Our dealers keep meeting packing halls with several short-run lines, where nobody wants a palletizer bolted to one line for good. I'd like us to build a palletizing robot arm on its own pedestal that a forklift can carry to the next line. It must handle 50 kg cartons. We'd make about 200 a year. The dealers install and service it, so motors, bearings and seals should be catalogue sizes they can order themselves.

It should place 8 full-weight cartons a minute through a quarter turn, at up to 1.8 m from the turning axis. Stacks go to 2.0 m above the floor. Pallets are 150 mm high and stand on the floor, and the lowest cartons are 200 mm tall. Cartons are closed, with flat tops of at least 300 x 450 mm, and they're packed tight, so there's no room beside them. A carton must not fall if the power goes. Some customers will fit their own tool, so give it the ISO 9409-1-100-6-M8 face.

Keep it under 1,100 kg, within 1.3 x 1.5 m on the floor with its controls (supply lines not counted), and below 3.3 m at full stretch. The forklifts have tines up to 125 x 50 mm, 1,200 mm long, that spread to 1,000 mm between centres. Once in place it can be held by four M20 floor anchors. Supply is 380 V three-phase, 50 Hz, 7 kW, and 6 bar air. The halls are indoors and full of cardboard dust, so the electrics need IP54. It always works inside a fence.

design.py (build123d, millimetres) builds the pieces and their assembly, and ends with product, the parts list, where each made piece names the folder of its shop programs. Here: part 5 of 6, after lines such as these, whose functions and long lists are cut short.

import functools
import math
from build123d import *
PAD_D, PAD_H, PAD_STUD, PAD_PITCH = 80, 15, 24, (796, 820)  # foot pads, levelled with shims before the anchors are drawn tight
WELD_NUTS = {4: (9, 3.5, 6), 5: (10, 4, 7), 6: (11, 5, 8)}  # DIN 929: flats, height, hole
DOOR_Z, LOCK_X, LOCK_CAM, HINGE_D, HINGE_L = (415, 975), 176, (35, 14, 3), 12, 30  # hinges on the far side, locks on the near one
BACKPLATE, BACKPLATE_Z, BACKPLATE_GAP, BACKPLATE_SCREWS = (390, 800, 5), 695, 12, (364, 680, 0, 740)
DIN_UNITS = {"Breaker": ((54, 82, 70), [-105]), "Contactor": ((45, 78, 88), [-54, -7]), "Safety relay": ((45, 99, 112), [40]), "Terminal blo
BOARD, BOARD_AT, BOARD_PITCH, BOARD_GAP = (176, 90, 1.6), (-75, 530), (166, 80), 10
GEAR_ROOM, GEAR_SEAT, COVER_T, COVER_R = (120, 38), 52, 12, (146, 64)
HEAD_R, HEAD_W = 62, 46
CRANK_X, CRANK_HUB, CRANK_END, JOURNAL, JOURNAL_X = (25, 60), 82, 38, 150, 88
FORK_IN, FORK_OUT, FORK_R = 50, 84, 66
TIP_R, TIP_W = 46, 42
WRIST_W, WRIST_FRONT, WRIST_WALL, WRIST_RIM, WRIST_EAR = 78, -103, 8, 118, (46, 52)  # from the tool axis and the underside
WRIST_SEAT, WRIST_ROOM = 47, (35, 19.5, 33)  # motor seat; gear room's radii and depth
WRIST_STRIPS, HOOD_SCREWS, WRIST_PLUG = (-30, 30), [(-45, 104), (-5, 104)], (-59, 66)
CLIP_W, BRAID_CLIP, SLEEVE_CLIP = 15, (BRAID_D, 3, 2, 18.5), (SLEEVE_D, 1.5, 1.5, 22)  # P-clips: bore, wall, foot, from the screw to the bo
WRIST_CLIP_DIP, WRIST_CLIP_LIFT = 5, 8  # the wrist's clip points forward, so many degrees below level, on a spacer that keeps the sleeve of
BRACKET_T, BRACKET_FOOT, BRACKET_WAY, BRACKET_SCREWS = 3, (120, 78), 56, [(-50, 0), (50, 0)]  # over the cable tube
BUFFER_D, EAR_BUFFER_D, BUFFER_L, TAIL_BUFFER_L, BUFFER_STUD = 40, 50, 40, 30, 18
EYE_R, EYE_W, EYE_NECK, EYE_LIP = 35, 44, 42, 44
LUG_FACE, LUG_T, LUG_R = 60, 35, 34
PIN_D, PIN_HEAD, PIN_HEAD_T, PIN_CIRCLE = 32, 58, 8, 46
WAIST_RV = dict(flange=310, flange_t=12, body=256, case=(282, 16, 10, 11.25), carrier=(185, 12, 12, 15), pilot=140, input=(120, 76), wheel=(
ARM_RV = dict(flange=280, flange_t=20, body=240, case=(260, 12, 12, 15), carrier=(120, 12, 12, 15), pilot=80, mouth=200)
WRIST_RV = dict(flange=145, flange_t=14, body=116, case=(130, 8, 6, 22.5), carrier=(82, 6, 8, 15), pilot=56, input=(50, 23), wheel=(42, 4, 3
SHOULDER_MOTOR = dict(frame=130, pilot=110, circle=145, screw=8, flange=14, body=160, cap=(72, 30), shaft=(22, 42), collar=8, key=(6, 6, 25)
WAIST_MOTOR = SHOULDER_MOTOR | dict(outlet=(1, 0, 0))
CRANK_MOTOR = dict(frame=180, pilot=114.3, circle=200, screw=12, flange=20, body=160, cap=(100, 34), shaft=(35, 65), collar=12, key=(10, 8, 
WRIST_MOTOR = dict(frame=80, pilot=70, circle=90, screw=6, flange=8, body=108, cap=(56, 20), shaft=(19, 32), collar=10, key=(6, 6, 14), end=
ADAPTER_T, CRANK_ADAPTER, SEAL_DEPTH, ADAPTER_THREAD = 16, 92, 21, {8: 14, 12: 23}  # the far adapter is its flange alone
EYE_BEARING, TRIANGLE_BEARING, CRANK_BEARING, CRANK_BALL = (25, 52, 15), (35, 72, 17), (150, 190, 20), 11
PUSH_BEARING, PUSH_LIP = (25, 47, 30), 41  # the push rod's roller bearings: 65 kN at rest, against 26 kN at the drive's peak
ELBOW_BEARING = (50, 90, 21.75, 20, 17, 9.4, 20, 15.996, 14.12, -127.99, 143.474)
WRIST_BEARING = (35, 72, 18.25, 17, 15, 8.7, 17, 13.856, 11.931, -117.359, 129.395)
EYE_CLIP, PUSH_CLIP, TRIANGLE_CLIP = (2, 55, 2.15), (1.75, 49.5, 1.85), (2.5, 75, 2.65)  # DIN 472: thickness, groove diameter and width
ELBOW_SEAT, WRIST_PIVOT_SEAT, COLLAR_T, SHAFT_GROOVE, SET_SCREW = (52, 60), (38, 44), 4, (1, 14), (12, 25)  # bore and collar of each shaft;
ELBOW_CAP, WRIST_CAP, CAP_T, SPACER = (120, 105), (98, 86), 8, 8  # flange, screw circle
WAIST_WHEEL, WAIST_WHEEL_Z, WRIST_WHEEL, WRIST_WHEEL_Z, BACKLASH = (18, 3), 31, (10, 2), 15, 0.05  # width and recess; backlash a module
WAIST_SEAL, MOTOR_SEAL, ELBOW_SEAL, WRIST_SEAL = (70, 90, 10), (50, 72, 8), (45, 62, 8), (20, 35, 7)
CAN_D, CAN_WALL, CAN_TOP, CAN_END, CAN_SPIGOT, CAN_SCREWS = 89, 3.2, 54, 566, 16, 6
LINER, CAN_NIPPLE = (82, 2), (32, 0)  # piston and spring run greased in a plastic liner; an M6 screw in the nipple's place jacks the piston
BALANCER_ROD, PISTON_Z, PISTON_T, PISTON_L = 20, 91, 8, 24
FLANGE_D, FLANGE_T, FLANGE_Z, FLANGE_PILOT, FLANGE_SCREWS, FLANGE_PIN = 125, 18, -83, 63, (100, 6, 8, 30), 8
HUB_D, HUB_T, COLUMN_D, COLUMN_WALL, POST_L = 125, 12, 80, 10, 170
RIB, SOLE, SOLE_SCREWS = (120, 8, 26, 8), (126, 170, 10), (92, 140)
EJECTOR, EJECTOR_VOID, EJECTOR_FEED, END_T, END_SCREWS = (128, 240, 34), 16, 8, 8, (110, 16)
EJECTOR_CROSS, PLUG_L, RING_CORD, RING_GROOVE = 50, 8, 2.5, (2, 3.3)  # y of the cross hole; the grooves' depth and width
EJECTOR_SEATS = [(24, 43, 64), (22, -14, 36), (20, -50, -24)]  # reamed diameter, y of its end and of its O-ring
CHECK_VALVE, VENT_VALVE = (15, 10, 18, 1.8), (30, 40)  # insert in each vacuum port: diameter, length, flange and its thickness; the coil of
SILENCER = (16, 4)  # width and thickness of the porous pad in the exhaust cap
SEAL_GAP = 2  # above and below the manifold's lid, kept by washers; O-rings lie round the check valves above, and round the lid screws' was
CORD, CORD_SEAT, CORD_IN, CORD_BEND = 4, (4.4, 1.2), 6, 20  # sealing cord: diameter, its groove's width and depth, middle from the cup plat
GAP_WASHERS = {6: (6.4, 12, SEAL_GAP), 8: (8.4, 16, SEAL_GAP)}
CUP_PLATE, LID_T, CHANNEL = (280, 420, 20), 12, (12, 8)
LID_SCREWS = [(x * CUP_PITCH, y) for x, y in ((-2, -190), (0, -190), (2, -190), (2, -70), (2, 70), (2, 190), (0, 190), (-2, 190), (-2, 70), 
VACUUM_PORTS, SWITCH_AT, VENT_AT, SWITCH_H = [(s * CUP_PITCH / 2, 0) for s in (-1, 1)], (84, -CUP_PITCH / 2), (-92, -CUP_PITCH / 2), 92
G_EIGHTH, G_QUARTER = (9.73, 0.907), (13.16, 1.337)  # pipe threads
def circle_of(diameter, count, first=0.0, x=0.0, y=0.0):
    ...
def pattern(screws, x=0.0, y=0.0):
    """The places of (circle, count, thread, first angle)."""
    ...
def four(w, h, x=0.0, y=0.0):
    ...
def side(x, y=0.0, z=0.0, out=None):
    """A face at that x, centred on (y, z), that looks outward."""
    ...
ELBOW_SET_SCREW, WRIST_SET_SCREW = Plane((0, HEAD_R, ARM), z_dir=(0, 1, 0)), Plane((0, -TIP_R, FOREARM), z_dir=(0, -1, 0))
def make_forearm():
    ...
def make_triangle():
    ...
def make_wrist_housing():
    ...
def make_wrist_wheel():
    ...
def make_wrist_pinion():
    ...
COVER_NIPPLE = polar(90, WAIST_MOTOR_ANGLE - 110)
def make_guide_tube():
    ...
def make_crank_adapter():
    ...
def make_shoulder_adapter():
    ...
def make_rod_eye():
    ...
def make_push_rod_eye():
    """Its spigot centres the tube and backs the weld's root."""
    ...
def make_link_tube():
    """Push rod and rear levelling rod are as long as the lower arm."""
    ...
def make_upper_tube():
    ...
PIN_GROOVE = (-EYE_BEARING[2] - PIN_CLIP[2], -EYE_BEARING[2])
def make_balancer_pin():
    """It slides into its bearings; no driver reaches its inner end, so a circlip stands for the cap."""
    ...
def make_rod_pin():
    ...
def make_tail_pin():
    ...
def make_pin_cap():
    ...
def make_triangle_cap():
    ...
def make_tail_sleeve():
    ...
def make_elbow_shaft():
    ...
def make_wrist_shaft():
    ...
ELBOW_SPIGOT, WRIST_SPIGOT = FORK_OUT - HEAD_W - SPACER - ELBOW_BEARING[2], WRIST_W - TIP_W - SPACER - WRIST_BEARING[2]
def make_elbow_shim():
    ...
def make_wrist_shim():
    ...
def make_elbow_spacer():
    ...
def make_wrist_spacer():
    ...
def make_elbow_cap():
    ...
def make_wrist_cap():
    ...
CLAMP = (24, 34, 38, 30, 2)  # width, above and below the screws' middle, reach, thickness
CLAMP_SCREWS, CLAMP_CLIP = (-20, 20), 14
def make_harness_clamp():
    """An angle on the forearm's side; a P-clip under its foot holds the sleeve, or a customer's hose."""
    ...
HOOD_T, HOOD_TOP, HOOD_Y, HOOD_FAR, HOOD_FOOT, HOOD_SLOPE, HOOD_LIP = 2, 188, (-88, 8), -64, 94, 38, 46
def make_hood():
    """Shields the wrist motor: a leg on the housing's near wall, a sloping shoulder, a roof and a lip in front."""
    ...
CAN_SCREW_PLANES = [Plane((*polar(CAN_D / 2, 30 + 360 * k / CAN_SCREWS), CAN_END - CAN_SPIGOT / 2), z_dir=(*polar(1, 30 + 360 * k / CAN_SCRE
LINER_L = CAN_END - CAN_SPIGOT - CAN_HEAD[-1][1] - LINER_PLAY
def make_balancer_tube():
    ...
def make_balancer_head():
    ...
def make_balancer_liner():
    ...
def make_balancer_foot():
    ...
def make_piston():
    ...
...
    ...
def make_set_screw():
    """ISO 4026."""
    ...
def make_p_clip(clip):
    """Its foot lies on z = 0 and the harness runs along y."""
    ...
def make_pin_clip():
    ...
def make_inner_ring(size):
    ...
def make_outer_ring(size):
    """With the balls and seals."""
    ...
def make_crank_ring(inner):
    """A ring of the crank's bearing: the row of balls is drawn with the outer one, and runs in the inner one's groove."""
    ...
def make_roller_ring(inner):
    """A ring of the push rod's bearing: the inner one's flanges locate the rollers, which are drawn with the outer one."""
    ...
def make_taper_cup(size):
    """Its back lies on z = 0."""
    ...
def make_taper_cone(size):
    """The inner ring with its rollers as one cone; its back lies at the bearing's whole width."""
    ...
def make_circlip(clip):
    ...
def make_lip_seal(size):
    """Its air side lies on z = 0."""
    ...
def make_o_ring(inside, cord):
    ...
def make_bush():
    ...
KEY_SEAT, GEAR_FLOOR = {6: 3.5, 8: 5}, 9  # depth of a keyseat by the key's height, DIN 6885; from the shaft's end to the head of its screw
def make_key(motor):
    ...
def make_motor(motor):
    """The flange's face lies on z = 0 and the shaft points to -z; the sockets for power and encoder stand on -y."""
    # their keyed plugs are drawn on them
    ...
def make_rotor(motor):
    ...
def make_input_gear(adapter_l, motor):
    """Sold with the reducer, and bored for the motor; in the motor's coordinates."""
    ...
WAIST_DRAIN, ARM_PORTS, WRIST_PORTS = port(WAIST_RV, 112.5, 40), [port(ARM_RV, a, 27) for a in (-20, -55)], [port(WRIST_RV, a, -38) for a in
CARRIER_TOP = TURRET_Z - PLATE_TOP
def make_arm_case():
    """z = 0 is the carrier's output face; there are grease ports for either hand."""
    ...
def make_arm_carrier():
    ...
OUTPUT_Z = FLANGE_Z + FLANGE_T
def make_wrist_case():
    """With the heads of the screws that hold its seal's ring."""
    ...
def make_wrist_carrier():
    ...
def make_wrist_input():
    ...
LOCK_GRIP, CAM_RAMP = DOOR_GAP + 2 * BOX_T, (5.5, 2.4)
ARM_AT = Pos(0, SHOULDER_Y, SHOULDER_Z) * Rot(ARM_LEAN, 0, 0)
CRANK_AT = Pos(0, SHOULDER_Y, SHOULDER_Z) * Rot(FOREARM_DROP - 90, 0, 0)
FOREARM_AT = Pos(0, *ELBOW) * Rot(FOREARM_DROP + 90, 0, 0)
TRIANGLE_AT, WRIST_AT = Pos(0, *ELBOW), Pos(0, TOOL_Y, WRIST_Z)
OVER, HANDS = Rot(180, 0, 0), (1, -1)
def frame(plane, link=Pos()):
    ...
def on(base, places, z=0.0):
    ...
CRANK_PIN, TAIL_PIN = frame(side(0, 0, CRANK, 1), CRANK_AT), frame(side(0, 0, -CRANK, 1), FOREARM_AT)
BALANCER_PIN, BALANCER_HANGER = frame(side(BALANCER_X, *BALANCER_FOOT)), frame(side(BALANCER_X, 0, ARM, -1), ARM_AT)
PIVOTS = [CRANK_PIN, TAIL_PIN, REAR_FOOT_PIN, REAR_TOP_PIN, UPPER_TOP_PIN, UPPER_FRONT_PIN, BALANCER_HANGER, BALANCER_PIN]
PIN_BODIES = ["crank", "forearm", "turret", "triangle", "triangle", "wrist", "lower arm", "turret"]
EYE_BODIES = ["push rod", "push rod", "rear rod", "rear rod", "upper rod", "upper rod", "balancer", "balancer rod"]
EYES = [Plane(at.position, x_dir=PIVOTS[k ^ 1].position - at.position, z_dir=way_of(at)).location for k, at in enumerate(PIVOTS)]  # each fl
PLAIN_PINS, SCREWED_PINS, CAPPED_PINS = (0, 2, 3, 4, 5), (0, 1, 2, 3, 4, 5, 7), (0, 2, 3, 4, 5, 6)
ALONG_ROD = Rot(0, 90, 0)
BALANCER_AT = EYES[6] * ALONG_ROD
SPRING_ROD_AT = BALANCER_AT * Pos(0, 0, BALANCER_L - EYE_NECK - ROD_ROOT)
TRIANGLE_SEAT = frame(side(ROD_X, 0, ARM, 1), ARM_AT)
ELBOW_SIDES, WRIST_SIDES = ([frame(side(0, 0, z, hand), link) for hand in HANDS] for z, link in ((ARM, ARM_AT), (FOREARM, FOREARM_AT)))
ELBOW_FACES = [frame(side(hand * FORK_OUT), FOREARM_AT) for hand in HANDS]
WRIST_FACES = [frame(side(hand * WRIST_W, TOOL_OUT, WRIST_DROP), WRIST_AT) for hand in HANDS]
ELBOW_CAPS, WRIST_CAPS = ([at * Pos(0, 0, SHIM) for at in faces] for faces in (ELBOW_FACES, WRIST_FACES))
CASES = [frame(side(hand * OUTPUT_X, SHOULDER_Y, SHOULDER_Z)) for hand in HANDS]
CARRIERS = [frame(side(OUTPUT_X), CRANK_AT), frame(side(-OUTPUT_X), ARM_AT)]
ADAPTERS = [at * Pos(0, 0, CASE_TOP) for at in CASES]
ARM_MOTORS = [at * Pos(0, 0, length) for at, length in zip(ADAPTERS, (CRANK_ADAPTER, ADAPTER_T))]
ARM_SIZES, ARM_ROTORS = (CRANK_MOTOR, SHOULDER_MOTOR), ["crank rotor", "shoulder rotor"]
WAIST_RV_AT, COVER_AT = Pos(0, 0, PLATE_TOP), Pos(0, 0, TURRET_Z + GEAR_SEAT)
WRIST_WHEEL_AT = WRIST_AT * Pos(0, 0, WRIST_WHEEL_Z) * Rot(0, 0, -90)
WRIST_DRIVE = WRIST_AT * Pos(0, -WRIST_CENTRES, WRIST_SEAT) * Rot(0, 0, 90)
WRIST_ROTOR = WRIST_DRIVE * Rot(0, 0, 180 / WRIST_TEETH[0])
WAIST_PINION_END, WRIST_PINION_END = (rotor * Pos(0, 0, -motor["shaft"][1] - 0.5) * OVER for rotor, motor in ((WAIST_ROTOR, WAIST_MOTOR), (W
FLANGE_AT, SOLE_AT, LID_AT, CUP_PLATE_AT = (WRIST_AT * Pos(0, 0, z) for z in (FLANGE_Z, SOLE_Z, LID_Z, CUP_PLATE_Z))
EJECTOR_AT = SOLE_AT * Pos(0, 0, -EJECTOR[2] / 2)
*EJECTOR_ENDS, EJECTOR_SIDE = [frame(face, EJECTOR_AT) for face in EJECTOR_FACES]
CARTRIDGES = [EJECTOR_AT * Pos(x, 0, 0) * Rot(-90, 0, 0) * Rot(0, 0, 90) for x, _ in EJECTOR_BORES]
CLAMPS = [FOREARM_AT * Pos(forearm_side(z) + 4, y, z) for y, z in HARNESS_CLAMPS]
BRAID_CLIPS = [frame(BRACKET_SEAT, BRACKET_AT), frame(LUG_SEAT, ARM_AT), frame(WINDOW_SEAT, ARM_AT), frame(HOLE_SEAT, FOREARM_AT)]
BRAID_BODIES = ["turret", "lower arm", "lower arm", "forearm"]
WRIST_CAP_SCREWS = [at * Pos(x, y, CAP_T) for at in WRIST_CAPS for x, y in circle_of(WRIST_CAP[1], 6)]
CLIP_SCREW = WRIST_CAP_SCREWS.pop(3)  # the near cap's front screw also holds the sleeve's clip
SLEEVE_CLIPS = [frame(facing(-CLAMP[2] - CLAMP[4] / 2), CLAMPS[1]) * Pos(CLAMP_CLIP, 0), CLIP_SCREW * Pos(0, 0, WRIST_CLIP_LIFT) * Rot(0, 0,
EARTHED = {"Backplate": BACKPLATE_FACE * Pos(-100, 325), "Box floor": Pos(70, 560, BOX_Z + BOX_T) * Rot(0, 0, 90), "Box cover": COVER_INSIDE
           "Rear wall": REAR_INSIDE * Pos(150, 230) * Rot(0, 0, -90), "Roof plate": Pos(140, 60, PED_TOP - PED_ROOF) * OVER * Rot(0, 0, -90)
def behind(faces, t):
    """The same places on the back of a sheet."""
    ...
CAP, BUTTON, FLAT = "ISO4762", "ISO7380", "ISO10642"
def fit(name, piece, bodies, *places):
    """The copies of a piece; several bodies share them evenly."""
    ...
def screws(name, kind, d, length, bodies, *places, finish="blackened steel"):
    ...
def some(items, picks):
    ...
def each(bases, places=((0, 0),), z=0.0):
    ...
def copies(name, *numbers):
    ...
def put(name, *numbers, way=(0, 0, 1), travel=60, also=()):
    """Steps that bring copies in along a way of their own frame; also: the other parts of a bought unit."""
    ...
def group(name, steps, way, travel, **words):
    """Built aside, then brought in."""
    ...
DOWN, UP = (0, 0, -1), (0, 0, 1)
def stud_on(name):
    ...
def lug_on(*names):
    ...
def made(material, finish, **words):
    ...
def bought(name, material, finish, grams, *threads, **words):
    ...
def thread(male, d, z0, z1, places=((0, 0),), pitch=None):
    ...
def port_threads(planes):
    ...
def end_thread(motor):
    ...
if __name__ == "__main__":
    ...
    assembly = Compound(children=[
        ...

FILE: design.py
        *fit("Crank bearing inner ring", make_crank_ring(True), "crank", frame(side(JOURNAL_X), CRANK_AT)),  # Crank bearing inner ring
        *fit("Crank bearing outer ring", make_crank_ring(False), "lower arm", frame(side(JOURNAL_X), ARM_AT)),  # Crank bearing outer ring
        *fit("Arm reducer case", make_arm_case(), "turret", *CASES),  # Arm reducer case
        *fit("Arm reducer carrier", make_arm_carrier(), ["crank", "lower arm"], *CARRIERS),  # Arm reducer carrier
        *screws("Arm carrier screw", CAP, 12, 100, ["crank", "lower arm"], *each(CARRIERS, pattern(ARM_RV["carrier"]), 75)),  # Arm carrier screw
        *fit("Crank adapter", make_crank_adapter(), "turret", ADAPTERS[0]),  # Crank adapter
        *fit("Shoulder adapter", make_shoulder_adapter(), "turret", ADAPTERS[1]),  # Shoulder adapter
        *fit("Adapter O-ring", make_o_ring(195, 3), "turret", *each(ADAPTERS, z=-4)),  # Adapter O-ring
        *fit("Input seal", make_lip_seal(MOTOR_SEAL), "turret", *[at * Pos(0, 0, MOTOR_SEAL[2] - SEAL_DEPTH) * OVER for at in ARM_MOTORS]),  # Input seal
        *screws("Arm case screw", CAP, 12, 50, "turret", *each(ADAPTERS, pattern(ARM_RV["case"]), ADAPTER_T), finish="zinc steel"),  # Arm case screw
        *fit("Crank motor", make_motor(CRANK_MOTOR), "turret", ARM_MOTORS[0]),  # Crank motor
        *fit("Crank motor rotor", make_rotor(CRANK_MOTOR), ARM_ROTORS[0], ARM_MOTORS[0]),  # Crank motor rotor
        *fit("Crank motor key", make_key(CRANK_MOTOR), ARM_ROTORS[0], ARM_MOTORS[0]),  # Crank motor key
        *fit("Crank input gear", make_input_gear(CRANK_ADAPTER, CRANK_MOTOR), ARM_ROTORS[0], ARM_MOTORS[0]),  # Crank input gear
        *screws("Crank motor screw", CAP, 12, 40, "turret", *on(ARM_MOTORS[0], circle_of(CRANK_MOTOR["circle"], 4, 45), CRANK_MOTOR["flange"])),  # Crank motor screw
        *fit("Shoulder motor", make_motor(SHOULDER_MOTOR), "turret", ARM_MOTORS[1]),  # Shoulder motor
        *fit("Shoulder motor rotor", make_rotor(SHOULDER_MOTOR), ARM_ROTORS[1], ARM_MOTORS[1]),  # Shoulder motor rotor
        *fit("Shoulder motor key", make_key(SHOULDER_MOTOR), ARM_ROTORS[1], ARM_MOTORS[1]),  # Shoulder motor key
        *fit("Shoulder input gear", make_input_gear(ADAPTER_T, SHOULDER_MOTOR), ARM_ROTORS[1], ARM_MOTORS[1]),  # Shoulder input gear
        *screws("Shoulder motor screw", CAP, 8, 25, "turret", *on(ARM_MOTORS[1], circle_of(SHOULDER_MOTOR["circle"], 4, 45), SHOULDER_MOTOR["flange"])),  # Shoulder motor screw
        *screws("Input gear screw, thread lock", CAP, 8, 25, ARM_ROTORS, *[at * Pos(0, 0, -motor["shaft"][1] - GEAR_FLOOR) * OVER for at, motor in zip(ARM_MOTORS, ARM_SIZES)]),  # Input gear screw, thread lock
        *fit("Grease nipple", make_grease_nipple(), ["turret"] * 3 + ["wrist", "balancer"], COVER_AT * Pos(*COVER_NIPPLE, COVER_T), *[frame(ARM_PORTS[0], at) for at in CASES], frame(WRIST_PORTS[0], WRIST_AT), BALANCER_AT * Pos(*CAN_NIPPLE, EYE_NECK) * OVER),  # Grease nipple
        *fit("Drain plug", make_drain_plug(), ["base", "turret", "turret", "wrist"], frame(WAIST_DRAIN, WAIST_RV_AT), *[frame(ARM_PORTS[1], at) for at in CASES], frame(WRIST_PORTS[1], WRIST_AT)),  # Drain plug
        # elbow and forearm
        *fit("Forearm", make_forearm(), "forearm", FOREARM_AT),  # Forearm
        *fit("Elbow shaft", make_elbow_shaft(), "lower arm", ELBOW_SIDES[0]),  # Elbow shaft
        *fit("Shaft set screw, thread lock", make_set_screw(), ["lower arm", "forearm"], frame(ELBOW_SET_SCREW.offset(ELBOW_SEAT[0] / 2 - SHAFT_GROOVE[0] + SET_SCREW[1] - HEAD_R), ARM_AT), frame(WRIST_SET_SCREW.offset(WRIST_PIVOT_SEAT[0] / 2 - SHAFT_GROOVE[0] + SET_SCREW[1] - TIP_R), FOREARM_AT)),  # Shaft set screw, thread lock
        *fit("Elbow spacer", make_elbow_spacer(), "lower arm", *each(ELBOW_SIDES, z=HEAD_W)),  # Elbow spacer
        *fit("Elbow bearing inner ring", make_taper_cone(ELBOW_BEARING), "lower arm", *[at * Pos(0, 0, FORK_OUT - ELBOW_SPIGOT) * OVER for at in ELBOW_SIDES]),  # Elbow bearing inner ring
        *fit("Elbow bearing outer ring", make_taper_cup(ELBOW_BEARING), "forearm", *[at * Pos(0, 0, -ELBOW_SPIGOT) * OVER for at in ELBOW_FACES]),  # Elbow bearing outer ring
        *fit("Elbow shim", make_elbow_shim(), "forearm", *ELBOW_FACES),  # Elbow shim
        *fit("Elbow cap", make_elbow_cap(), "forearm", *ELBOW_CAPS),  # Elbow cap
        *fit("Elbow seal", make_lip_seal(ELBOW_SEAL), "forearm", *[at * Pos(0, 0, 4) * OVER for at in ELBOW_CAPS]),  # Elbow seal
        *screws("Elbow cap screw", CAP, 6, 20, "forearm", *each(ELBOW_CAPS, circle_of(ELBOW_CAP[1], 6), CAP_T)),  # Elbow cap screw
        *fit("Harness clamp", make_harness_clamp(), "forearm", *CLAMPS),  # Harness clamp
        *fit("Harness clip", make_p_clip(BRAID_CLIP), BRAID_BODIES, *BRAID_CLIPS),  # Harness clip
        *screws("Harness clip screw", CAP, 6, 12, [*BRAID_BODIES, "forearm"], *each(BRAID_CLIPS, z=BRAID_CLIP[2]), SLEEVE_CLIPS[0] * Pos(0, 0, SLEEVE_CLIP[2])),  # Harness clip screw
        *fit("Harness clip nut", make_flange_nut(6, 10, 14.2), ["turret", "forearm"], *behind(BRAID_CLIPS[:1], BRACKET_T), *behind(SLEEVE_CLIPS[:1], CLAMP[4])),  # Harness clip nut
        *screws("Clamp screw", BUTTON, 5, 12, "forearm", *each([frame(side(CLAMP[4]), at) for at in CLAMPS], [(y, 0) for y in CLAMP_SCREWS]), finish="zinc steel"),  # Clamp screw
        *fit("Triangle", make_triangle(), "triangle", TRIANGLE_AT),  # Triangle
        *fit("Triangle bearing inner ring", make_inner_ring(TRIANGLE_BEARING), "lower arm", TRIANGLE_SEAT, TRIANGLE_SEAT * Pos(0, 0, -TRIANGLE_BEARING[2])),  # Triangle bearing inner ring
        *fit("Triangle bearing outer ring", make_outer_ring(TRIANGLE_BEARING), "triangle", TRIANGLE_SEAT, TRIANGLE_SEAT * Pos(0, 0, -TRIANGLE_BEARING[2])),  # Triangle bearing outer ring
        *fit("Triangle circlip", make_circlip(TRIANGLE_CLIP), "triangle", TRIANGLE_SEAT * Pos(0, 0, -TRIANGLE_BEARING[2] - TRIANGLE_CLIP[0])),  # Triangle circlip
        *fit("Triangle cap", make_triangle_cap(), "lower arm", TRIANGLE_SEAT * Pos(0, 0, -TRIANGLE_BEARING[2] - 8)),  # Triangle cap
        *screws("Triangle cap screw, thread lock", FLAT, 10, 25, "lower arm", TRIANGLE_SEAT * Pos(0, 0, -TRIANGLE_BEARING[2] - 8) * OVER),  # Triangle cap screw, thread lock
        # rods and their pivots
        *fit("Push rod eye", make_push_rod_eye(), "push rod", *EYES[:2]),  # Push rod eye
        *fit("Rod eye", make_rod_eye(), EYE_BODIES[2:4] + EYE_BODIES[6:], *EYES[2:4], *EYES[6:]),  # Rod eye
        *fit("Upper rod eye", make_rod_eye(), "upper rod", *EYES[4:6]),  # Upper rod eye
        *fit("Link tube", make_link_tube(), ["push rod", "rear rod"], *[EYES[k] * ALONG_ROD * Pos(0, 0, EYE_NECK) for k in (0, 2)]),  # Link tube
        *fit("Upper tube", make_upper_tube(), "upper rod", EYES[4] * ALONG_ROD * Pos(0, 0, EYE_NECK)),  # Upper tube
        *fit("Push rod bearing inner ring", make_roller_ring(True), PIN_BODIES[:2], *each(PIVOTS[:2], z=-PUSH_BEARING[2] / 2)),  # Push rod bearing inner ring
        *fit("Push rod bearing outer ring", make_roller_ring(False), "push rod", *each(EYES[:2], z=-PUSH_BEARING[2] / 2)),  # Push rod bearing outer ring
        *fit("Push rod circlip", make_circlip(PUSH_CLIP), "push rod", *each(EYES[:2], z=-PUSH_BEARING[2] / 2 - PUSH_CLIP[0])),  # Push rod circlip
        *fit("Eye bearing inner ring", make_inner_ring(EYE_BEARING), PIN_BODIES[2:], *[at * Pos(0, 0, z) for at in PIVOTS[2:] for z in (-EYE_BEARING[2], 0)]),  # Eye bearing inner ring
        *fit("Eye bearing outer ring", make_outer_ring(EYE_BEARING), EYE_BODIES[2:], *[at * Pos(0, 0, z) for at in EYES[2:] for z in (-EYE_BEARING[2], 0)]),  # Eye bearing outer ring
        *fit("Eye circlip", make_circlip(EYE_CLIP), EYE_BODIES[2:], *each(EYES[2:], z=-EYE_BEARING[2] - EYE_CLIP[0])),  # Eye circlip
        *fit("Rod pin", make_rod_pin(), some(PIN_BODIES, PLAIN_PINS), *some(PIVOTS, PLAIN_PINS)),  # Rod pin
        *fit("Balancer pin", make_balancer_pin(), "turret", BALANCER_PIN),  # Balancer pin
        *fit("Balancer pin circlip", make_pin_clip(), "turret", BALANCER_PIN * Pos(0, 0, PIN_GROOVE[0])),  # Balancer pin circlip
        *fit("Tail pin", make_tail_pin(), "forearm", TAIL_PIN),  # Tail pin
        *fit("Tail sleeve", make_tail_sleeve(), "forearm", TAIL_PIN * Pos(0, 0, -LUG_FACE)),  # Tail sleeve
        *screws("Tail screw, thread lock", FLAT, 10, 35, "forearm", TAIL_PIN * Pos(0, 0, -LUG_FACE) * OVER),  # Tail screw, thread lock
        *screws("Pin screw", CAP, 6, 20, some(PIN_BODIES, SCREWED_PINS), *each(some(PIVOTS, SCREWED_PINS), circle_of(PIN_CIRCLE, 4, 45), LUG_FACE + PIN_HEAD_T)),  # Pin screw
        *fit("Pin cap", make_pin_cap(), some(PIN_BODIES, CAPPED_PINS), *each(some(PIVOTS, CAPPED_PINS), z=-EYE_BEARING[2] - 8)),  # Pin cap
        *screws("Pin cap screw, thread lock", FLAT, 10, 25, some(PIN_BODIES, CAPPED_PINS), *[at * Pos(0, 0, -EYE_BEARING[2] - 8) * OVER for at in some(PIVOTS, CAPPED_PINS)]),  # Pin cap screw, thread lock
        # balancer
        *fit("Balancer head", make_balancer_head(), "balancer", BALANCER_AT),  # Balancer head
        *fit("Balancer tube", make_balancer_tube(), "balancer", BALANCER_AT),  # Balancer tube
        *fit("Balancer liner", make_balancer_liner(), "balancer", BALANCER_AT * Pos(0, 0, CAN_END - CAN_SPIGOT - LINER_L)),  # Balancer liner
        *fit("Balancer foot", make_balancer_foot(), "balancer", BALANCER_AT),  # Balancer foot
        *fit("Balancer bush", make_bush(), "balancer", BALANCER_AT * Pos(0, 0, CAN_END - CAN_SPIGOT) * OVER),  # Balancer bush
        *screws("Balancer screw, thread lock", BUTTON, 5, 12, "balancer", *[frame(plane, BALANCER_AT) for plane in CAN_SCREW_PLANES], finish="zinc steel"),  # Balancer screw, thread lock
        *fit("Spring rod", make_spring_rod(), "balancer rod", SPRING_ROD_AT),  # Spring rod
        *fit("Piston", make_piston(), "balancer rod", SPRING_ROD_AT),  # Piston
        *fit("Stop tube", make_stop_tube(), "balancer rod", SPRING_ROD_AT * Pos(0, 0, PISTON_Z + PISTON_L)),  # Stop tube
        *fit("Piston nut", make_lock_nut(16, 24, 14.8, 19.6), "balancer rod", SPRING_ROD_AT * Pos(0, 0, PISTON_Z) * OVER),  # Piston nut
        *fit("Balancer spring", make_balancer_spring(), "balancer", BALANCER_AT * Pos(0, 0, PISTON_Z + PISTON_T)),  # Balancer spring
        # wrist
        *fit("Wrist housing", make_wrist_housing(), "wrist", WRIST_AT),  # Wrist housing
        *fit("Wrist shaft", make_wrist_shaft(), "forearm", WRIST_SIDES[0]),  # Wrist shaft
        *fit("Wrist spacer", make_wrist_spacer(), "forearm", *each(WRIST_SIDES, z=TIP_W)),  # Wrist spacer

        *fit("Wrist bearing inner ring", make_taper_cone(WRIST_BEARING), "forearm", *[at * Pos(0, 0, WRIST_W - WRIST_SPIGOT) * OVER for at in WRIST_SIDES]),  # Wrist bearing inner ring
        *fit("Wrist bearing outer ring", make_taper_cup(WRIST_BEARING), "wrist", *[at * Pos(0, 0, -WRIST_SPIGOT) * OVER for at in WRIST_FACES]),  # Wrist bearing outer ring
        *fit("Wrist shim", make_wrist_shim(), "wrist", *WRIST_FACES),  # Wrist shim
        *fit("Wrist cap", make_wrist_cap(), "wrist", *WRIST_CAPS),  # Wrist cap
        *fit("Sleeve clip", make_p_clip(SLEEVE_CLIP), ["forearm", "wrist"], *SLEEVE_CLIPS),  # Sleeve clip
        *fit("Clip spacer", make_ring(6.4, 12, WRIST_CLIP_LIFT), "wrist", CLIP_SCREW),  # Clip spacer
        *screws("Sleeve clip screw", CAP, 6, 30, "wrist", SLEEVE_CLIPS[1] * Pos(0, 0, SLEEVE_CLIP[2])),  # Sleeve clip screw
        *screws("Wrist cap screw", CAP, 6, 20, "wrist", *WRIST_CAP_SCREWS),  # Wrist cap screw
        *fit("Wrist reducer case", make_wrist_case(), "wrist", WRIST_AT),  # Wrist reducer case
        *fit("Wrist reducer carrier", make_wrist_carrier(), "tool", WRIST_AT),  # Wrist reducer carrier
        *fit("Wrist reducer input", make_wrist_input(), "wrist wheel", WRIST_AT * Rot(0, 0, -90)),  # Wrist reducer input
        *screws("Wrist case screw", CAP, 6, 25, "wrist", *on(WRIST_AT * OVER, pattern(WRIST_RV["case"]), WRIST_RV["flange_t"])),  # Wrist case screw
        *fit("Wrist wheel", make_wrist_wheel(), "wrist wheel", WRIST_WHEEL_AT),  # Wrist wheel
        *screws("Wrist wheel screw", CAP, 3, 20, "wrist wheel", *on(WRIST_WHEEL_AT, pattern(WRIST_RV["wheel"]), WRIST_WHEEL[0])),  # Wrist wheel screw
        *fit("Wrist seal", make_lip_seal(WRIST_SEAL), "wrist wheel", WRIST_WHEEL_AT * Pos(0, 0, WRIST_WHEEL[1])),  # Wrist seal
        *fit("Guide tube", make_guide_tube(), "wrist", WRIST_AT * Pos(0, 0, WRIST_SEAT)),  # Guide tube
        *fit("Wrist motor", make_motor(WRIST_MOTOR), "wrist", WRIST_DRIVE),  # Wrist motor
        *fit("Wrist motor rotor", make_rotor(WRIST_MOTOR), "wrist rotor", WRIST_ROTOR),  # Wrist motor rotor
        *fit("Wrist motor key", make_key(WRIST_MOTOR), "wrist rotor", WRIST_ROTOR),  # Wrist motor key
        *fit("Wrist pinion", make_wrist_pinion(), "wrist rotor", WRIST_ROTOR),  # Wrist pinion
        *fit("Wrist pinion washer", make_ring(6.6, 22, 2), "wrist rotor", WRIST_PINION_END),  # Wrist pinion washer
        *screws("Wrist pinion screw, thread lock", CAP, 6, 16, "wrist rotor", WRIST_PINION_END * Pos(0, 0, 2)),  # Wrist pinion screw, thread lock
        *screws("Wrist motor screw", CAP, 6, 20, "wrist", *on(WRIST_DRIVE, circle_of(WRIST_MOTOR["circle"], 4, 45), WRIST_MOTOR["flange"])),  # Wrist motor screw
        *fit("Air socket", make_air_socket(), "wrist", frame(side(WRIST_W, *WRIST_PLUG), WRIST_AT)),  # Air socket
        *fit("Hood", make_hood(), "wrist", WRIST_AT),  # Hood
        *screws("Hood screw", BUTTON, 5, 10, "wrist", *on(frame(side(WRIST_W + HOOD_T), WRIST_AT), HOOD_SCREWS), finish="zinc steel"),  # Hood screw
        *fit("Tool flange", make_tool_flange(), "tool", FLANGE_AT),  # Tool flange
        *screws("Tool flange screw", CAP, 8, 20, "tool", *[at * OVER for at in on(FLANGE_AT, pattern(WRIST_RV["carrier"]), 8.5)]),  # Tool flange screw
        *fit("Tool dowel", make_dowel(FLANGE_PIN, 20), "tool", *on(FLANGE_AT, FLANGE_PIN_AT, -10)),  # Tool dowel
        # gripper
        *fit("Gripper hub", make_gripper_hub(), "tool", FLANGE_AT),  # Gripper hub
        *screws("Hub screw", CAP, 8, 25, "tool", *on(FLANGE_AT * OVER, pattern(FLANGE_SCREWS), HUB_T), finish="zinc steel"),  # Hub screw
        *fit("Gripper column", make_gripper_column(), "tool", SOLE_AT * Pos(0, 0, SOLE[2])),  # Gripper column
        *fit("Grommet", make_grommet(), "tool", frame(side(COLUMN_D / 2, 0, SOLE[2] + COLUMN_HOLE_Z), SOLE_AT)),  # Grommet
        *fit("Gripper rib", make_gripper_rib(), "tool", *[SOLE_AT * Rot(0, 0, a) * Pos(COLUMN_D / 2, RIB[3] / 2, SOLE[2]) * Rot(90, 0, 0) for a in (60, 120, 240, 300)]),  # Gripper rib
        *fit("Gripper sole", make_gripper_sole(), "tool", SOLE_AT),  # Gripper sole
        *fit("Sole washer", make_ring(*GAP_WASHERS[8]), "tool", *on(LID_AT, four(*SOLE_SCREWS), LID_T), *on(SOLE_AT, four(*SOLE_SCREWS), SOLE[2])),  # Sole washer
        *screws("Sole screw, thread seal", CAP, 8, 60, "tool", *on(SOLE_AT, four(*SOLE_SCREWS), SOLE[2] + SEAL_GAP), finish="zinc steel"),  # Sole screw, thread seal
        *fit("Ejector body", make_ejector_body(), "tool", EJECTOR_AT),  # Ejector body
        *fit("Ejector plug, thread seal", make_pipe_plug(), "tool", *each([*EJECTOR_ENDS, EJECTOR_SIDE], z=-0.5)),  # Ejector plug, thread seal
        *fit("Ejector cartridge", make_ejector(), "tool", *CARTRIDGES),  # Ejector cartridge
        *fit("Feed O-ring", make_o_ring(RING_BORES[0], RING_CORD), "tool", *each(CARTRIDGES, z=EJECTOR_SEATS[0][2])),  # Feed O-ring
        *fit("Nozzle O-ring", make_o_ring(RING_BORES[1], RING_CORD), "tool", *each(CARTRIDGES, z=EJECTOR_SEATS[1][2])),  # Nozzle O-ring
        *fit("Exhaust O-ring", make_o_ring(RING_BORES[2], RING_CORD), "tool", *each(CARTRIDGES, z=EJECTOR_SEATS[2][2])),  # Exhaust O-ring
        *fit("Feed cap", make_feed_cap(), "tool", EJECTOR_ENDS[0]),  # Feed cap
        *fit("Exhaust cap", make_exhaust_cap(), "tool", EJECTOR_ENDS[1]),  # Exhaust cap
        *fit("Silencer", make_silencer(), "tool", EJECTOR_ENDS[1] * Pos(0, 0, END_T - SILENCER[1])),  # Silencer
        *screws("End cap screw", CAP, 5, 20, "tool", *each(EJECTOR_ENDS, four(*END_SCREWS), END_T), finish="zinc steel"),  # End cap screw
        *fit("Air fitting", make_air_fitting(), "tool", SOLE_AT),  # Air fitting
        *fit("Port O-ring", make_o_ring(CHECK_VALVE[2], RING_CORD), "tool", *on(LID_AT, VACUUM_PORTS, LID_T + SEAL_GAP / 2)),  # Port O-ring
        *fit("Manifold lid", make_manifold_lid(), "tool", LID_AT),  # Manifold lid
        *fit("Vacuum switch", make_vacuum_switch(), "tool", LID_AT * Pos(*SWITCH_AT, LID_T)),  # Vacuum switch
        *fit("Vacuum check valve", make_check_valve(), "tool", *on(LID_AT, VACUUM_PORTS, LID_T)),  # Vacuum check valve
        *fit("Vent valve", make_vent_valve(), "tool", LID_AT * Pos(*VENT_AT, LID_T)),  # Vent valve
        *fit("Sealing cord", make_sealing_cord(), "tool", CUP_PLATE_AT * Pos(0, 0, CUP_PLATE[2] - CORD_SEAT[1])),  # Sealing cord
        *fit("Lid O-ring", make_o_ring(GAP_WASHERS[6][1], RING_CORD), "tool", *on(CUP_PLATE_AT, LID_SCREWS, CUP_PLATE[2] + SEAL_GAP / 2)),  # Lid O-ring
        *fit("Lid washer", make_ring(*GAP_WASHERS[6]), "tool", *on(CUP_PLATE_AT, LID_SCREWS, CUP_PLATE[2])),  # Lid washer
        *fit("Cup plate", make_cup_plate(), "tool", CUP_PLATE_AT),  # Cup plate
        *screws("Lid screw", CAP, 6, 25, "tool", *on(LID_AT, LID_SCREWS, LID_T), finish="zinc steel"),  # Lid screw
        *fit("Cup stem", make_cup_stem(), "tool", *on(CUP_PLATE_AT, CUPS)),  # Cup stem
        *fit("Suction cup", make_cup(), "tool", *on(CUP_PLATE_AT, CUPS)),  # Suction cup
    ])

    WHITE, BLACK_PAINT, BLACKENED, BRIGHT, ANODISED = "#e9eaee paint", "#17171a paint", "blackened steel", "ground steel", "aluminium"
    S235, S355, SHEET, C45, CRMO, IRON, A356, ALU = "mild steel S235", "structural steel S355", "steel DC01", "steel C45", "alloy steel 42CrMo4", "ductile iron", "aluminium A356", "aluminium 6061-T6"
    SAME_MAKE = [
        (S235, WHITE, "Base plate, Anchor pad, Pocket foot, Pocket tube, Pocket gusset, Post, Post gusset, Roof plate, Front wall, Panel strip, Front panel, Side wall, Rear wall, Wall bar, Box rail, Riser, Riser flange"),
        (SHEET, WHITE, "Hatch, Box shell, Box floor, Box roof, Box sill, Box cover, Pendant tray, Hood"), (S235, "zinc steel", "Backplate"), ("stainless steel 304", "stainless steel", "Harness bracket, Harness clamp, Elbow shim, Wrist shim"),
        (S235, BLACK_PAINT, "Waist plate"), (S235, WHITE, "Gear cover, Crank post"), (IRON, WHITE, "Turret, Lower arm, Crank"), (A356, BLACK_PAINT, "Forearm"), (A356, WHITE, "Triangle, Wrist housing"),
        (ALU, ANODISED, "Crank adapter, Shoulder adapter"), (CRMO, BRIGHT, "Elbow shaft, Wrist shaft"),
        ("case-hardening steel 16MnCr5", BRIGHT, "Waist wheel, Waist pinion, Wrist wheel, Wrist pinion"), (C45, BRIGHT, "Cable tube, Guide tube"),
        (CRMO, BLACKENED, "Rod pin, Tail pin, Balancer pin"), (C45, BLACKENED, "Stop block, Pin cap, Triangle cap, Tail sleeve, Elbow spacer, Wrist spacer, Elbow cap, Balancer foot"), (C45, "nickel", "Tool flange, Wrist cap"),
        (S355, WHITE, "Push rod eye, Rod eye, Link tube, Balancer head, Balancer tube"), (S355, BLACK_PAINT, "Upper tube"), (S355, "chrome", "Spring rod"), (S355, BLACKENED, "Piston, Stop tube, Stop pin"), ("acetal (POM)", "black plastic", "Balancer liner"), ("spring steel", BLACKENED, "Balancer spring"),
        (ALU, ANODISED, "Gripper hub, Gripper column, Gripper rib, Gripper sole, Manifold lid, Cup plate"), ("aluminium 6063-T6", ANODISED, "Ejector body"), (ALU, "#d8231c paint", "Feed cap, Exhaust cap"),
        ("rubber NBR", "black rubber", "Guard ring, Harness bush"), ("FR4", "green plastic", "Interface board")]
    MADE = {name: made(material, finish, folder=name.lower().replace(" ", "_")) for material, finish, names in SAME_MAKE for name in names.split(", ")}
    MADE["Upper rod eye"] = made(S355, BLACK_PAINT, folder="rod_eye")

    WAIST_REDUCER, ARM_REDUCER, WRIST_REDUCER = "hollow cycloidal reducer, size 120, 35:1, 1176 N m, tilting moment 3920 N m, 7840 at a stop", "cycloidal reducer, size 160, 161:1, 1568 N m", "hollow cycloidal reducer, size 10, 27:1, 98 N m"
    SERVO = "AC servo motor, {} frame, {} kW, {} N m at {} rpm, 3000 rpm at most, 380 V, with 24 V brake {} N m and 17-bit multi-turn absolute encoder"
    SHOULDER_SERVO, CRANK_SERVO, WRIST_SERVO = (SERVO.format(*data) for data in ((130, 2, 9.55, 2000, 16), (180, 2, 9.55, 2000, 20), (80, 0.75, 2.39, 3000, 3.2)))
    TOWER, CUP = "signal tower, three LED lamps, 24 V 3 W", "bellows suction cup 40 mm, silicone, 42 N, on a G1/8 stem with flow restrictor and filter screen"
    HINGE, LOCK = "weld-on lift-off hinge 12 x 60 with stop at 120 degrees, 30 kg a pair", "quarter-turn cabinet lock 22 mm, square key 8, IP65"
    BASE_CONNECTOR = "heavy-duty connector, size 48 B, latched, with crimp modules for 24 power contacts 400 V 16 A and 36 screened signal contacts"
    BEARING_STEEL, BRONZED, CASED, GREY = "bearing steel 100Cr6", "#8b7d6c paint", "plastic and steel", "#c9cbcf plastic"
    CARTRIDGE_RINGS = ("Feed O-ring", "Nozzle O-ring", "Exhaust O-ring")
    BOUGHT = {
        "Foot pad": bought("machine foot pad 80, M24 stud, 30 kN", "steel", "zinc steel", 650, thread(True, PAD_STUD, PAD_H, PAD_H + PAD_STUD)),
        **{name: bought(f"hexagon weld nut M{d}, DIN 929", "steel", WHITE, grams, thread(False, d, -0.6, WELD_NUTS[d][1]))
           for name, d, grams in (("Hatch nut", 5, 2), ("Rear wall nut", 6, 3), ("Air unit nut", 5, 2), ("Wall unit nut", 5, 2), ("Fitting nut", 4, 1.5))},
        "Earth stud": bought("weld stud M6 x 12 for the earth, ISO 13918 PT", "steel", "copper", 3, thread(True, 6, STUD_FOOT + 0.5, 12)),
        "Earth lug": bought("crimp ring terminal M6, 4 mm2", "copper", "zinc steel", 2),
        "Earth nut": bought("serrated flange nut M6, DIN 6923", "steel", "zinc steel", 3, thread(False, 6, 0, 6)),
        "Field socket": bought("panel socket M12, 8 poles, thread M16 x 1.5", "brass", "nickel", 20, thread(True, 16, -9, 0, pitch=1.5)),
        "Field socket nut": bought("panel nut M16 x 1.5", "brass", "nickel", 4, thread(False, 16, 0, 4, pitch=1.5)),
        "Pendant socket": bought("panel socket M23, 19 poles, thread M25 x 1.5", "brass", "nickel", 70, thread(True, 25, -10, 0, pitch=1.5)),
        "Pendant socket nut": bought("panel nut M25 x 1.5", "brass", "nickel", 9, thread(False, 25, 0, 4, pitch=1.5)),
        "Base connector": bought(BASE_CONNECTOR, "aluminium", GREY, 900), "Base connector hood": bought(BASE_CONNECTOR, "aluminium", GREY, 800),
        "Flush pull": bought("snap-in flush pull 110 x 42", "ABS", "chrome", 30, inside="black plastic"),
        "Filter regulator": bought("air service unit G1/4, 8 bar: pressure switch 24 V, non-return valve, lockable 3/2 dump valve, filter regulator with back-flow and gauge", "aluminium", GREY, 1100),
        "Regulator nut": bought("serrated flange nut M5, DIN 6923", "steel", "zinc steel", 2, thread(False, 5, 0, 5)),
        "Air receiver": bought("upright air receiver 20 l, 11 bar, EN 286-1, with safety valve and drain cock", "steel", "#2a6fc8 paint", 10000),
        "Air valve": bought("3/2 solenoid valve G1/4, normally open, 24 V 4.8 W", "aluminium", GREY, 320),
        "Cable gland": bought("conduit gland M32 x 1.5", "PA6", "black plastic", 32, thread(True, 32, -12, 0, pitch=1.5)),
        "Supply gland": bought("cable gland M32 x 1.5 with strain relief, clamps 18 to 25 mm, IP68", "PA6", "black plastic", 38, thread(True, 32, -12, 0, pitch=1.5)),
        "Air gland": bought("cable gland M32 x 1.5 with reducing insert, clamps 8 to 12 mm", "PA6", "black plastic", 40, thread(True, 32, -12, 0, pitch=1.5)),
        "Gland nut": bought("gland lock nut M32 x 1.5", "PA6", "black plastic", 5, thread(False, 32, 0, 6, pitch=1.5)),
        "Box stud, thread lock": {"bought": "ROD M10x35", "finish": "zinc steel"},
        "Box nut": bought("serrated flange nut M10, DIN 6923", "steel", "zinc steel", 11, thread(False, 10, 0, 10)),
        "Backplate spacer": bought("weld boss 20 x 12, tapped M8", "steel", WHITE, 25, thread(False, 8, 0, BACKPLATE_GAP)),
        "Arm drive": bought("servo drive 2 kW, 380 V, 6 A, 18 A peak, 24 V control supply, EtherCAT, safe torque off", CASED, "#2c2f35 plastic", 2300),
        "Wrist drive": bought("servo drive 0.75 kW, 380 V, 3.5 A, 10 A peak, 24 V control supply, EtherCAT, safe torque off", CASED, "#2c2f35 plastic", 1300),
        "Controller": bought("palletizing motion controller, 4 axes, EtherCAT, 24 V 15 W", CASED, "#2c2f35 plastic", 800),
        "Power supply": bought("power supply 380 V to 24 V 10 A", CASED, ANODISED, 1050),
        "Braking resistor": bought("braking resistor 50 ohm 300 W with thermal switch, in a touch-safe guard", "steel", WHITE, 1100),
        "Mains filter": bought("three-phase mains filter 16 A", "steel", "zinc steel", 700),
        "DIN rail": bought("top-hat rail 35 x 7.5 x 300, EN 60715", "steel", "zinc steel", 100),
        "Breaker": bought("circuit breaker, 3 poles, C16", "PA6", GREY, 340),
        "Contactor": bought("contactor, 3 poles, 18 A, coil 24 V", "PA6", GREY, 490),
        "Safety relay": bought("configurable safety relay, 24 V, eight two-channel inputs, two instant outputs and four delayed contacts 5 A", "PA6", "#f2c500 plastic", 350),
        "Terminal block": bought("row of rail terminals 4 mm2, with earth terminals", "PA6", GREY, 140),
        "Board standoff": bought("brass standoff M3 x 10, male and female", "brass", "brass", 2, thread(True, 3, -6, 0), thread(False, 3, BOARD_GAP - 6, BOARD_GAP)),
        "Isolator": bought("lockable isolator switch, 3 poles, 32 A", "PA6", "#f2c500 plastic", 190),
        "Signal tower": bought(TOWER, "aluminium", GREY, 160),
        "Green lamp": bought(TOWER, "PC", "#19a85c plastic", 35), "Amber lamp": bought(TOWER, "PC", "#f08a1c plastic", 35), "Red lamp": bought(TOWER, "PC", "#e0261c plastic", 35),
        "Teach pendant": bought("teach pendant, 7 inch touch screen, two-channel emergency stop, three-position enabling switch, mode key, 24 V 7 W, 10 m cable", CASED, "#2c2f35 plastic", 1300),
        "Gate station": bought("control station for the outside of the fence, emergency stop with two NC contacts and reset button, IP65, 10 m cable", "PC", "#f2c500 plastic", 320),
        "Brake release": bought("brake release panel, spring-return key switch and four hold-to-run buttons, 24 V 2 A, IP65", CASED, "#2c2f35 plastic", 300),
        "Hinge post": bought(HINGE, "mild steel S235", WHITE, 85), "Hinge leaf": bought(HINGE, "mild steel S235", WHITE, 33),
        "Lock barrel": bought(LOCK, "zinc", "chrome", 26, thread(True, 22, -LOCK_GRIP, 0, pitch=1.5)), "Lock cam": bought("cam 35 x 3 with lead-in ramps and a square hole of 8", "steel", "zinc steel", 11),
        "Lock spindle": bought(LOCK, "zinc", "chrome", 11, thread(False, 5, 0.3 - LOCK_GRIP - LOCK_CAM[2], 10.3 - LOCK_GRIP - LOCK_CAM[2])),
        "Lock nut": bought("panel nut M22 x 1.5, steel", "steel", "zinc steel", 8, thread(False, 22, 0, 4, pitch=1.5)),
        "Door seal": bought("self-adhesive closed-cell EPDM foam seal 20 x 6", "foam", "black rubber", 45),
        "Stop button": bought("emergency stop button 22 mm, two NC contacts", "PA6", "#e0261c plastic", 60, thread(True, 22, -12, 0, pitch=1.5)),
        "Button nut": bought("panel nut M22 x 1.5", "PA6", "black plastic", 2, thread(False, 22, 0, 5, pitch=1.5)),
        "Fan": bought("snap-in filter fan 204 x 204 with mat, IP54, 105 m3/h, 24 V 8 W", "ABS V0", GREY, 750), "Outlet filter": bought("snap-in outlet filter 204 x 204 with mat, IP54", "ABS V0", GREY, 330),
        "Waist plate dowel": {"bought": "ISO2338 10x55"}, "Gear cover dowel": {"bought": "ISO2338 8x24"}, "Tool dowel": {"bought": "ISO2338 8x20"},
        "Stop block dowel": {"bought": "ISO2338 16x40"}, "Zero pin": {"bought": "ISO2338 8x40"}, "Shaft set screw, thread lock": {"bought": "ISO4026 M12x25", "finish": BLACKENED},
        "Waist buffer": bought("polyurethane buffer sleeve 44 x 30 x 54", "TPU", "black rubber", 52),
        "Waist reducer case": bought(WAIST_REDUCER, "steel", BRONZED, 8500, port_threads([WAIST_DRAIN])),
        "Waist reducer carrier": bought(WAIST_REDUCER, "steel", BRONZED, 11500, thread(False, 12, CARRIER_TOP - 24, CARRIER_TOP, pattern(WAIST_RV["carrier"]))),
        "Waist reducer input": bought(WAIST_REDUCER, "steel", BRIGHT, 2500, thread(False, 6, CARRIER_TOP + WAIST_WHEEL_Z + WAIST_WHEEL[1] - 14, CARRIER_TOP + WAIST_WHEEL_Z + WAIST_WHEEL[1], pattern(WAIST_RV["wheel"]))),
        "Arm reducer case": bought(ARM_REDUCER, "steel", WHITE, 11000, port_threads(ARM_PORTS)),
        "Arm reducer carrier": bought(ARM_REDUCER, "steel", BRIGHT, 15400),
        "Crank input gear": bought(ARM_REDUCER, "steel", BRIGHT, 900), "Shoulder input gear": bought(ARM_REDUCER, "steel", BRIGHT, 650),
        "Wrist reducer case": bought(WRIST_REDUCER, "steel", BRONZED, 2100, port_threads(WRIST_PORTS)),
        "Wrist reducer carrier": bought(WRIST_REDUCER, "steel", BRONZED, 2100, thread(False, 8, OUTPUT_Z, OUTPUT_Z + 14, pattern(WRIST_RV["carrier"]))),
        "Wrist reducer input": bought(WRIST_REDUCER, "steel", BRIGHT, 500, thread(False, 3, WRIST_WHEEL_Z + WRIST_WHEEL[1] - 14, WRIST_WHEEL_Z + WRIST_WHEEL[1], pattern(WRIST_RV["wheel"]))),
        "Waist motor": bought(SHOULDER_SERVO, "steel", BLACK_PAINT, 7900), "Waist motor rotor": bought(SHOULDER_SERVO, "steel", BRIGHT, 2700, end_thread(WAIST_MOTOR)),
        "Shoulder motor": bought(SHOULDER_SERVO, "steel", BLACK_PAINT, 7900), "Shoulder motor rotor": bought(SHOULDER_SERVO, "steel", BRIGHT, 2700, end_thread(SHOULDER_MOTOR)),
        "Crank motor": bought(CRANK_SERVO, "steel", BLACK_PAINT, 12500), "Crank motor rotor": bought(CRANK_SERVO, "steel", BRIGHT, 4500, end_thread(CRANK_MOTOR)),
        "Wrist motor": bought(WRIST_SERVO, "steel", BLACK_PAINT, 2600), "Wrist motor rotor": bought(WRIST_SERVO, "steel", BRIGHT, 800, end_thread(WRIST_MOTOR)),
        **{f"{name} motor key": bought("motor shaft key {} x {} x {}, DIN 6885".format(*motor["key"]), C45, BRIGHT, grams) for name, motor, grams in (("Waist", WAIST_MOTOR, 7), ("Shoulder", SHOULDER_MOTOR, 7), ("Crank", CRANK_MOTOR, 19), ("Wrist", WRIST_MOTOR, 4))},
        "Waist pinion washer": bought("washer DIN 440 M8, 28 x 3", "steel", "zinc steel", 13), "Wrist pinion washer": bought("washer DIN 440 M6, 22 x 2", "steel", "zinc steel", 5),
        **{f"{name} seal": bought("rotary shaft seal {} x {} x {}, type A, nbr".format(*size), "rubber NBR", "black rubber", grams)
           for name, size, grams in (("Waist", WAIST_SEAL, 35), ("Input", MOTOR_SEAL, 25), ("Elbow", ELBOW_SEAL, 18), ("Wrist", WRIST_SEAL, 7))},
        "Adapter O-ring": {"bought": "ORING 195x3", "material": "rubber NBR"},
        "Eye bolt": bought("lifting eye M20, DIN 580, 1200 kg", "forged steel C15E", "zinc steel", 450, thread(True, 20, -30, 0)),  # the two lift the arm, 415 kg, or the whole robot, 980 kg
        "Battery box": bought("encoder battery box with four lithium cells 3.6 V", "aluminium", ANODISED, 450),
        **{name: bought(f"polyurethane stop buffer {d} x {length}, 95 Shore A, M8 stud, {joules} J", "TPU", finish, grams, thread(True, 8, -BUFFER_STUD, 0))
           for name, d, length, joules, grams, finish in (("Ear buffer", EAR_BUFFER_D, BUFFER_L, 515, 130, "#dddbd4 rubber"), ("Stop buffer", BUFFER_D, BUFFER_L, 330, 85, "black rubber"), ("Tail buffer", BUFFER_D, TAIL_BUFFER_L, 250, 70, "black rubber"))},
        "Sleeve clip": bought("P-clip 28 x 15, DIN 3016", "stainless steel", "stainless steel", 22),
        "Harness clip": bought("rubber-lined P-clip 20 x 15, DIN 3016", "stainless steel", "black rubber", 20),
        "Harness clip nut": bought("serrated flange nut M6, DIN 6923", "steel", "zinc steel", 3, thread(False, 6, 0, 6)),
        "Clip spacer": bought("spacer sleeve 6.4 x 12 x 8", "steel", "zinc steel", 5),
        "Bracket spacer": bought("spacer sleeve 6.4 x 12 x 12", "steel", "zinc steel", 8),
        "Grease nipple": bought("grease nipple M6 x 1", "steel", "zinc steel", 3, thread(True, 6, -5.5, 0)),
        "Drain plug": bought("screw plug M6", "steel", BLACKENED, 4, thread(True, 6, -6, 0)),
        "Eye bearing inner ring": {"bought": "BEARING 6205"}, "Eye bearing outer ring": {"bought": "BEARING 6205"},
        **{f"{name} bearing {ring} ring": bought(kind, BEARING_STEEL, BRIGHT, grams) for name, kind, masses in (
            ("Push rod", "sealed double-row cylindrical roller bearing NNF 5005, 25 x 47 x 30, 65 kN static", (80, 160)),
            ("Crank", "thin section bearing 150 x 190 x 20, radial, clearance C3, 61 kN", (450, 700)), ("Triangle", "ball bearing 6207-2RS, 35 x 72 x 17", (100, 190)),
            ("Elbow", "taper roller bearing 30210, 50 x 90 x 21.75", (362, 178)), ("Wrist", "taper roller bearing 30207, 35 x 72 x 18.25", (214, 106))) for ring, grams in zip(("inner", "outer"), masses)},
        "Eye circlip": bought("bore circlip DIN 472 52 x 2, groove 55 x 2.15", "spring steel", BLACKENED, 9, flexible=True),
        "Push rod circlip": bought("bore circlip DIN 472 47 x 1.75, groove 49.5 x 1.85", "spring steel", BLACKENED, 6, flexible=True),
        "Balancer pin circlip": bought("shaft circlip DIN 471 25 x 1.2, groove 23.9 x 1.3", "spring steel", BLACKENED, 1.8, flexible=True),
        "Triangle circlip": bought("bore circlip DIN 472 72 x 2.5, groove 75 x 2.65", "spring steel", BLACKENED, 18, flexible=True),
        "Balancer bush": bought("flanged plain bush 20 x 23 x 16.5, flange 30, plastic", "acetal (POM)", "black plastic", 3),
        "Piston nut": {"bought": "ISO7040 M16"},
        "Air socket": bought("self-closing air coupling M16 x 1.5 for a second tool", "brass", "nickel", 45, thread(True, 16, -9, 0, pitch=1.5)),
        # its head stands still with the tube while the tool turns; drawn as one piece
        "Air fitting": bought("rotary push-in fitting G1/4 for a tube of 10", "brass", "nickel", 35, thread(True, G_QUARTER[0], -8, 0, pitch=G_QUARTER[1])),
        **{name: bought("flat washer {} x {} x {}".format(*GAP_WASHERS[d]), "stainless steel", "stainless steel", grams) for name, d, grams in (("Lid washer", 6, 1.3), ("Sole washer", 8, 2.3))},
        "Ejector cartridge": bought("multi-stage vacuum ejector cartridge 24 x 22 x 20, 6 bar, 360 l/min", "acetal (POM)", GREY, 75),
        **{name: {"bought": f"ORING {d}x{RING_CORD}", "material": "rubber NBR"} for name, d in zip((*CARTRIDGE_RINGS, "Port O-ring", "Lid O-ring"), (*RING_BORES, CHECK_VALVE[2], GAP_WASHERS[6][1]))},
        "Sealing cord": bought("round sealing cord 4, NBR, 1.32 m from the roll", "rubber NBR", "black rubber", 20),
        "Ejector plug, thread seal": bought("socket pipe plug R1/8, DIN 906", "steel", "zinc steel", 3, thread(True, G_EIGHTH[0], -PLUG_L, 0, pitch=G_EIGHTH[1])),
        "Vacuum check valve": bought("press-in non-return valve 15 for vacuum, opens at 10 mbar", "acetal (POM)", GREY, 2),
        "Vent valve": bought("2/2 solenoid valve G1/8 for vacuum, normally closed, with inlet filter, 24 V 3.2 W", "brass", "black plastic", 110, thread(True, G_EIGHTH[0], -7, 0, pitch=G_EIGHTH[1])),
        "Silencer": bought("polyester felt silencer pad 62 x 16 x 4", "felt", "white felt", 1),
        "Vacuum switch": bought("vacuum switch G1/8, PNP, 24 V", "stainless steel", "stainless steel", 55, thread(True, G_EIGHTH[0], -7, 0, pitch=G_EIGHTH[1])),
        "Grommet": bought("cable grommet for a hole of 10 in a wall of 10", "rubber NBR", "black rubber", 1),
        "Cup stem": bought(CUP, "aluminium", "black plastic", 7, thread(True, G_EIGHTH[0], 0, 7.5, pitch=G_EIGHTH[1])),
        "Suction cup": bought(CUP, "silicone", "#d8231c rubber", 9)}

    def pairs(kind, a, b):
        """Joins between two lists of copies; the shorter list is shared evenly."""
        count = max(len(a), len(b))
        return [[a[k * len(a) // count], b[k * len(b) // count], kind] for k in range(count)]

    def joined(kind, *names):
        return [join for a, b in zip(names[::2], names[1::2]) for join in pairs(kind, copies(a), copies(b))]

    JOINS = [
        # MAG welds in steel, TIG in the gripper's post; the rods and the post's neck are butt-welded through, the riser's flange is welded from both sides, the rest are fillets
        *joined("weld", "Anchor pad", "Base plate", "Post", "Base plate", "Post gusset", "Post", "Post gusset", "Base plate", "Post", "Roof plate", "Front wall", "Base plate", "Front wall", "Roof plate", "Panel strip", "Front wall",
                "Side wall", "Base plate", "Side wall", "Roof plate", "Side wall", "Front wall", "Riser", "Roof plate", "Riser flange", "Riser", "Box rail", "Rear wall", "Wall bar", "Rear wall", "Pocket tube", "Pocket foot",
                "Pocket gusset", "Pocket foot", "Pocket gusset", "Pocket tube", "Box floor", "Box shell", "Box roof", "Box shell", "Box sill", "Box shell", "Backplate spacer", "Box shell", "Hinge post", "Box shell",
                "Hinge leaf", "Box cover", "Pendant tray", "Box cover", "Crank post", "Gear cover", "Upper rod eye", "Upper tube", "Balancer tube", "Balancer head", "Stop tube", "Piston",
                "Gripper column", "Gripper hub", "Gripper column", "Gripper sole", "Gripper rib", "Gripper column", "Gripper rib", "Gripper sole"),
        # nuts and studs are resistance-welded before painting; the studs are masked
        *joined("weld", "Side wall", "Hatch nut", "Rear wall", "Rear wall nut", "Rear wall", "Air unit nut", "Rear wall", "Wall unit nut"), *pairs("weld", copies("Box sill"), ["Box floor-1", "Box roof-1"]),
        *pairs("weld", ["Box cover-1"] * 4 + ["Box shell-1"] * 2 + ["Box roof-1"] * 3, copies("Fitting nut")), *pairs("weld", [f"{name}-1" for name in EARTHED], copies("Earth stud")),
        *pairs("weld", copies("Push rod eye") + copies("Rod eye", 1, 2), copies("Link tube")), *pairs("weld", copies("Rod eye", 3, 4), ["Balancer head-1", "Spring rod-1"]),
        *joined("press", "Waist plate dowel", "Riser flange", "Gear cover dowel", "Turret", "Tool dowel", "Tool flange", "Cable tube", "Gear cover", "Harness bush", "Cable tube", "Guide tube", "Wrist housing", "Waist seal", "Waist wheel",
                "Wrist seal", "Wrist wheel", "Elbow seal", "Elbow cap", "Stop pin", "Waist plate", "Waist buffer", "Stop pin", "Stop block dowel", "Turret",
                "Crank bearing inner ring", "Crank", "Elbow bearing inner ring", "Elbow shaft", "Wrist bearing inner ring", "Wrist shaft", "Balancer bush", "Balancer foot"),
        *pairs("press", copies("Input seal"), ["Crank adapter-1", "Shoulder adapter-1"]), *pairs("press", copies("Zero pin"), ["Waist plate-1", "Turret-1"]),
        *joined("snap", "Flush pull", "Front panel", "Fan", "Box cover", "Outlet filter", "Box cover", *(name for unit in DIN_UNITS for name in (unit, "DIN rail"))),
        *joined("glue", "Guard ring", "Lower arm", "Door seal", "Box cover", "Silencer", "Exhaust cap"), *joined("rests", "Teach pendant", "Pendant tray", "Gate station", "Pendant tray")]

    FORWARD, REARWARD, NEAR, FAR = (0, -1, 0), (0, 1, 0), (1, 0, 0), (-1, 0, 0)
    # Screws above the waist plate get medium thread lock. The faces round the grease rooms (reducer carriers, turret floor, gear cover, motor flanges) get liquid gasket, which isn't drawn
    ORDER = [
        # the pedestal is welded and painted
        *put("Base plate"), *put("Anchor pad", way=DOWN, travel=20), *put("Post"), *put("Post gusset", way=(1, 1, 0), travel=30), *put("Roof plate"), *stud_on("Roof plate"), *group("riser", put("Riser") + put("Riser flange"), UP, 60),
        *group("front", put("Front wall") + put("Panel strip", way=DOWN), FORWARD, 60), *group("near wall", put("Side wall", 1) + put("Hatch nut", 1, 2, 3, 4), NEAR, 60),
        *group("far wall", put("Side wall", 2) + put("Hatch nut", 5, 6, 7, 8), FAR, 60), *put("Foot pad", way=DOWN, travel=40), *lug_on("Roof plate"), *put("Air receiver", way=REARWARD, travel=600),
        {"put": copies("Receiver screw"), "path": [[0, 0, 600], [0, 600, 0]]},
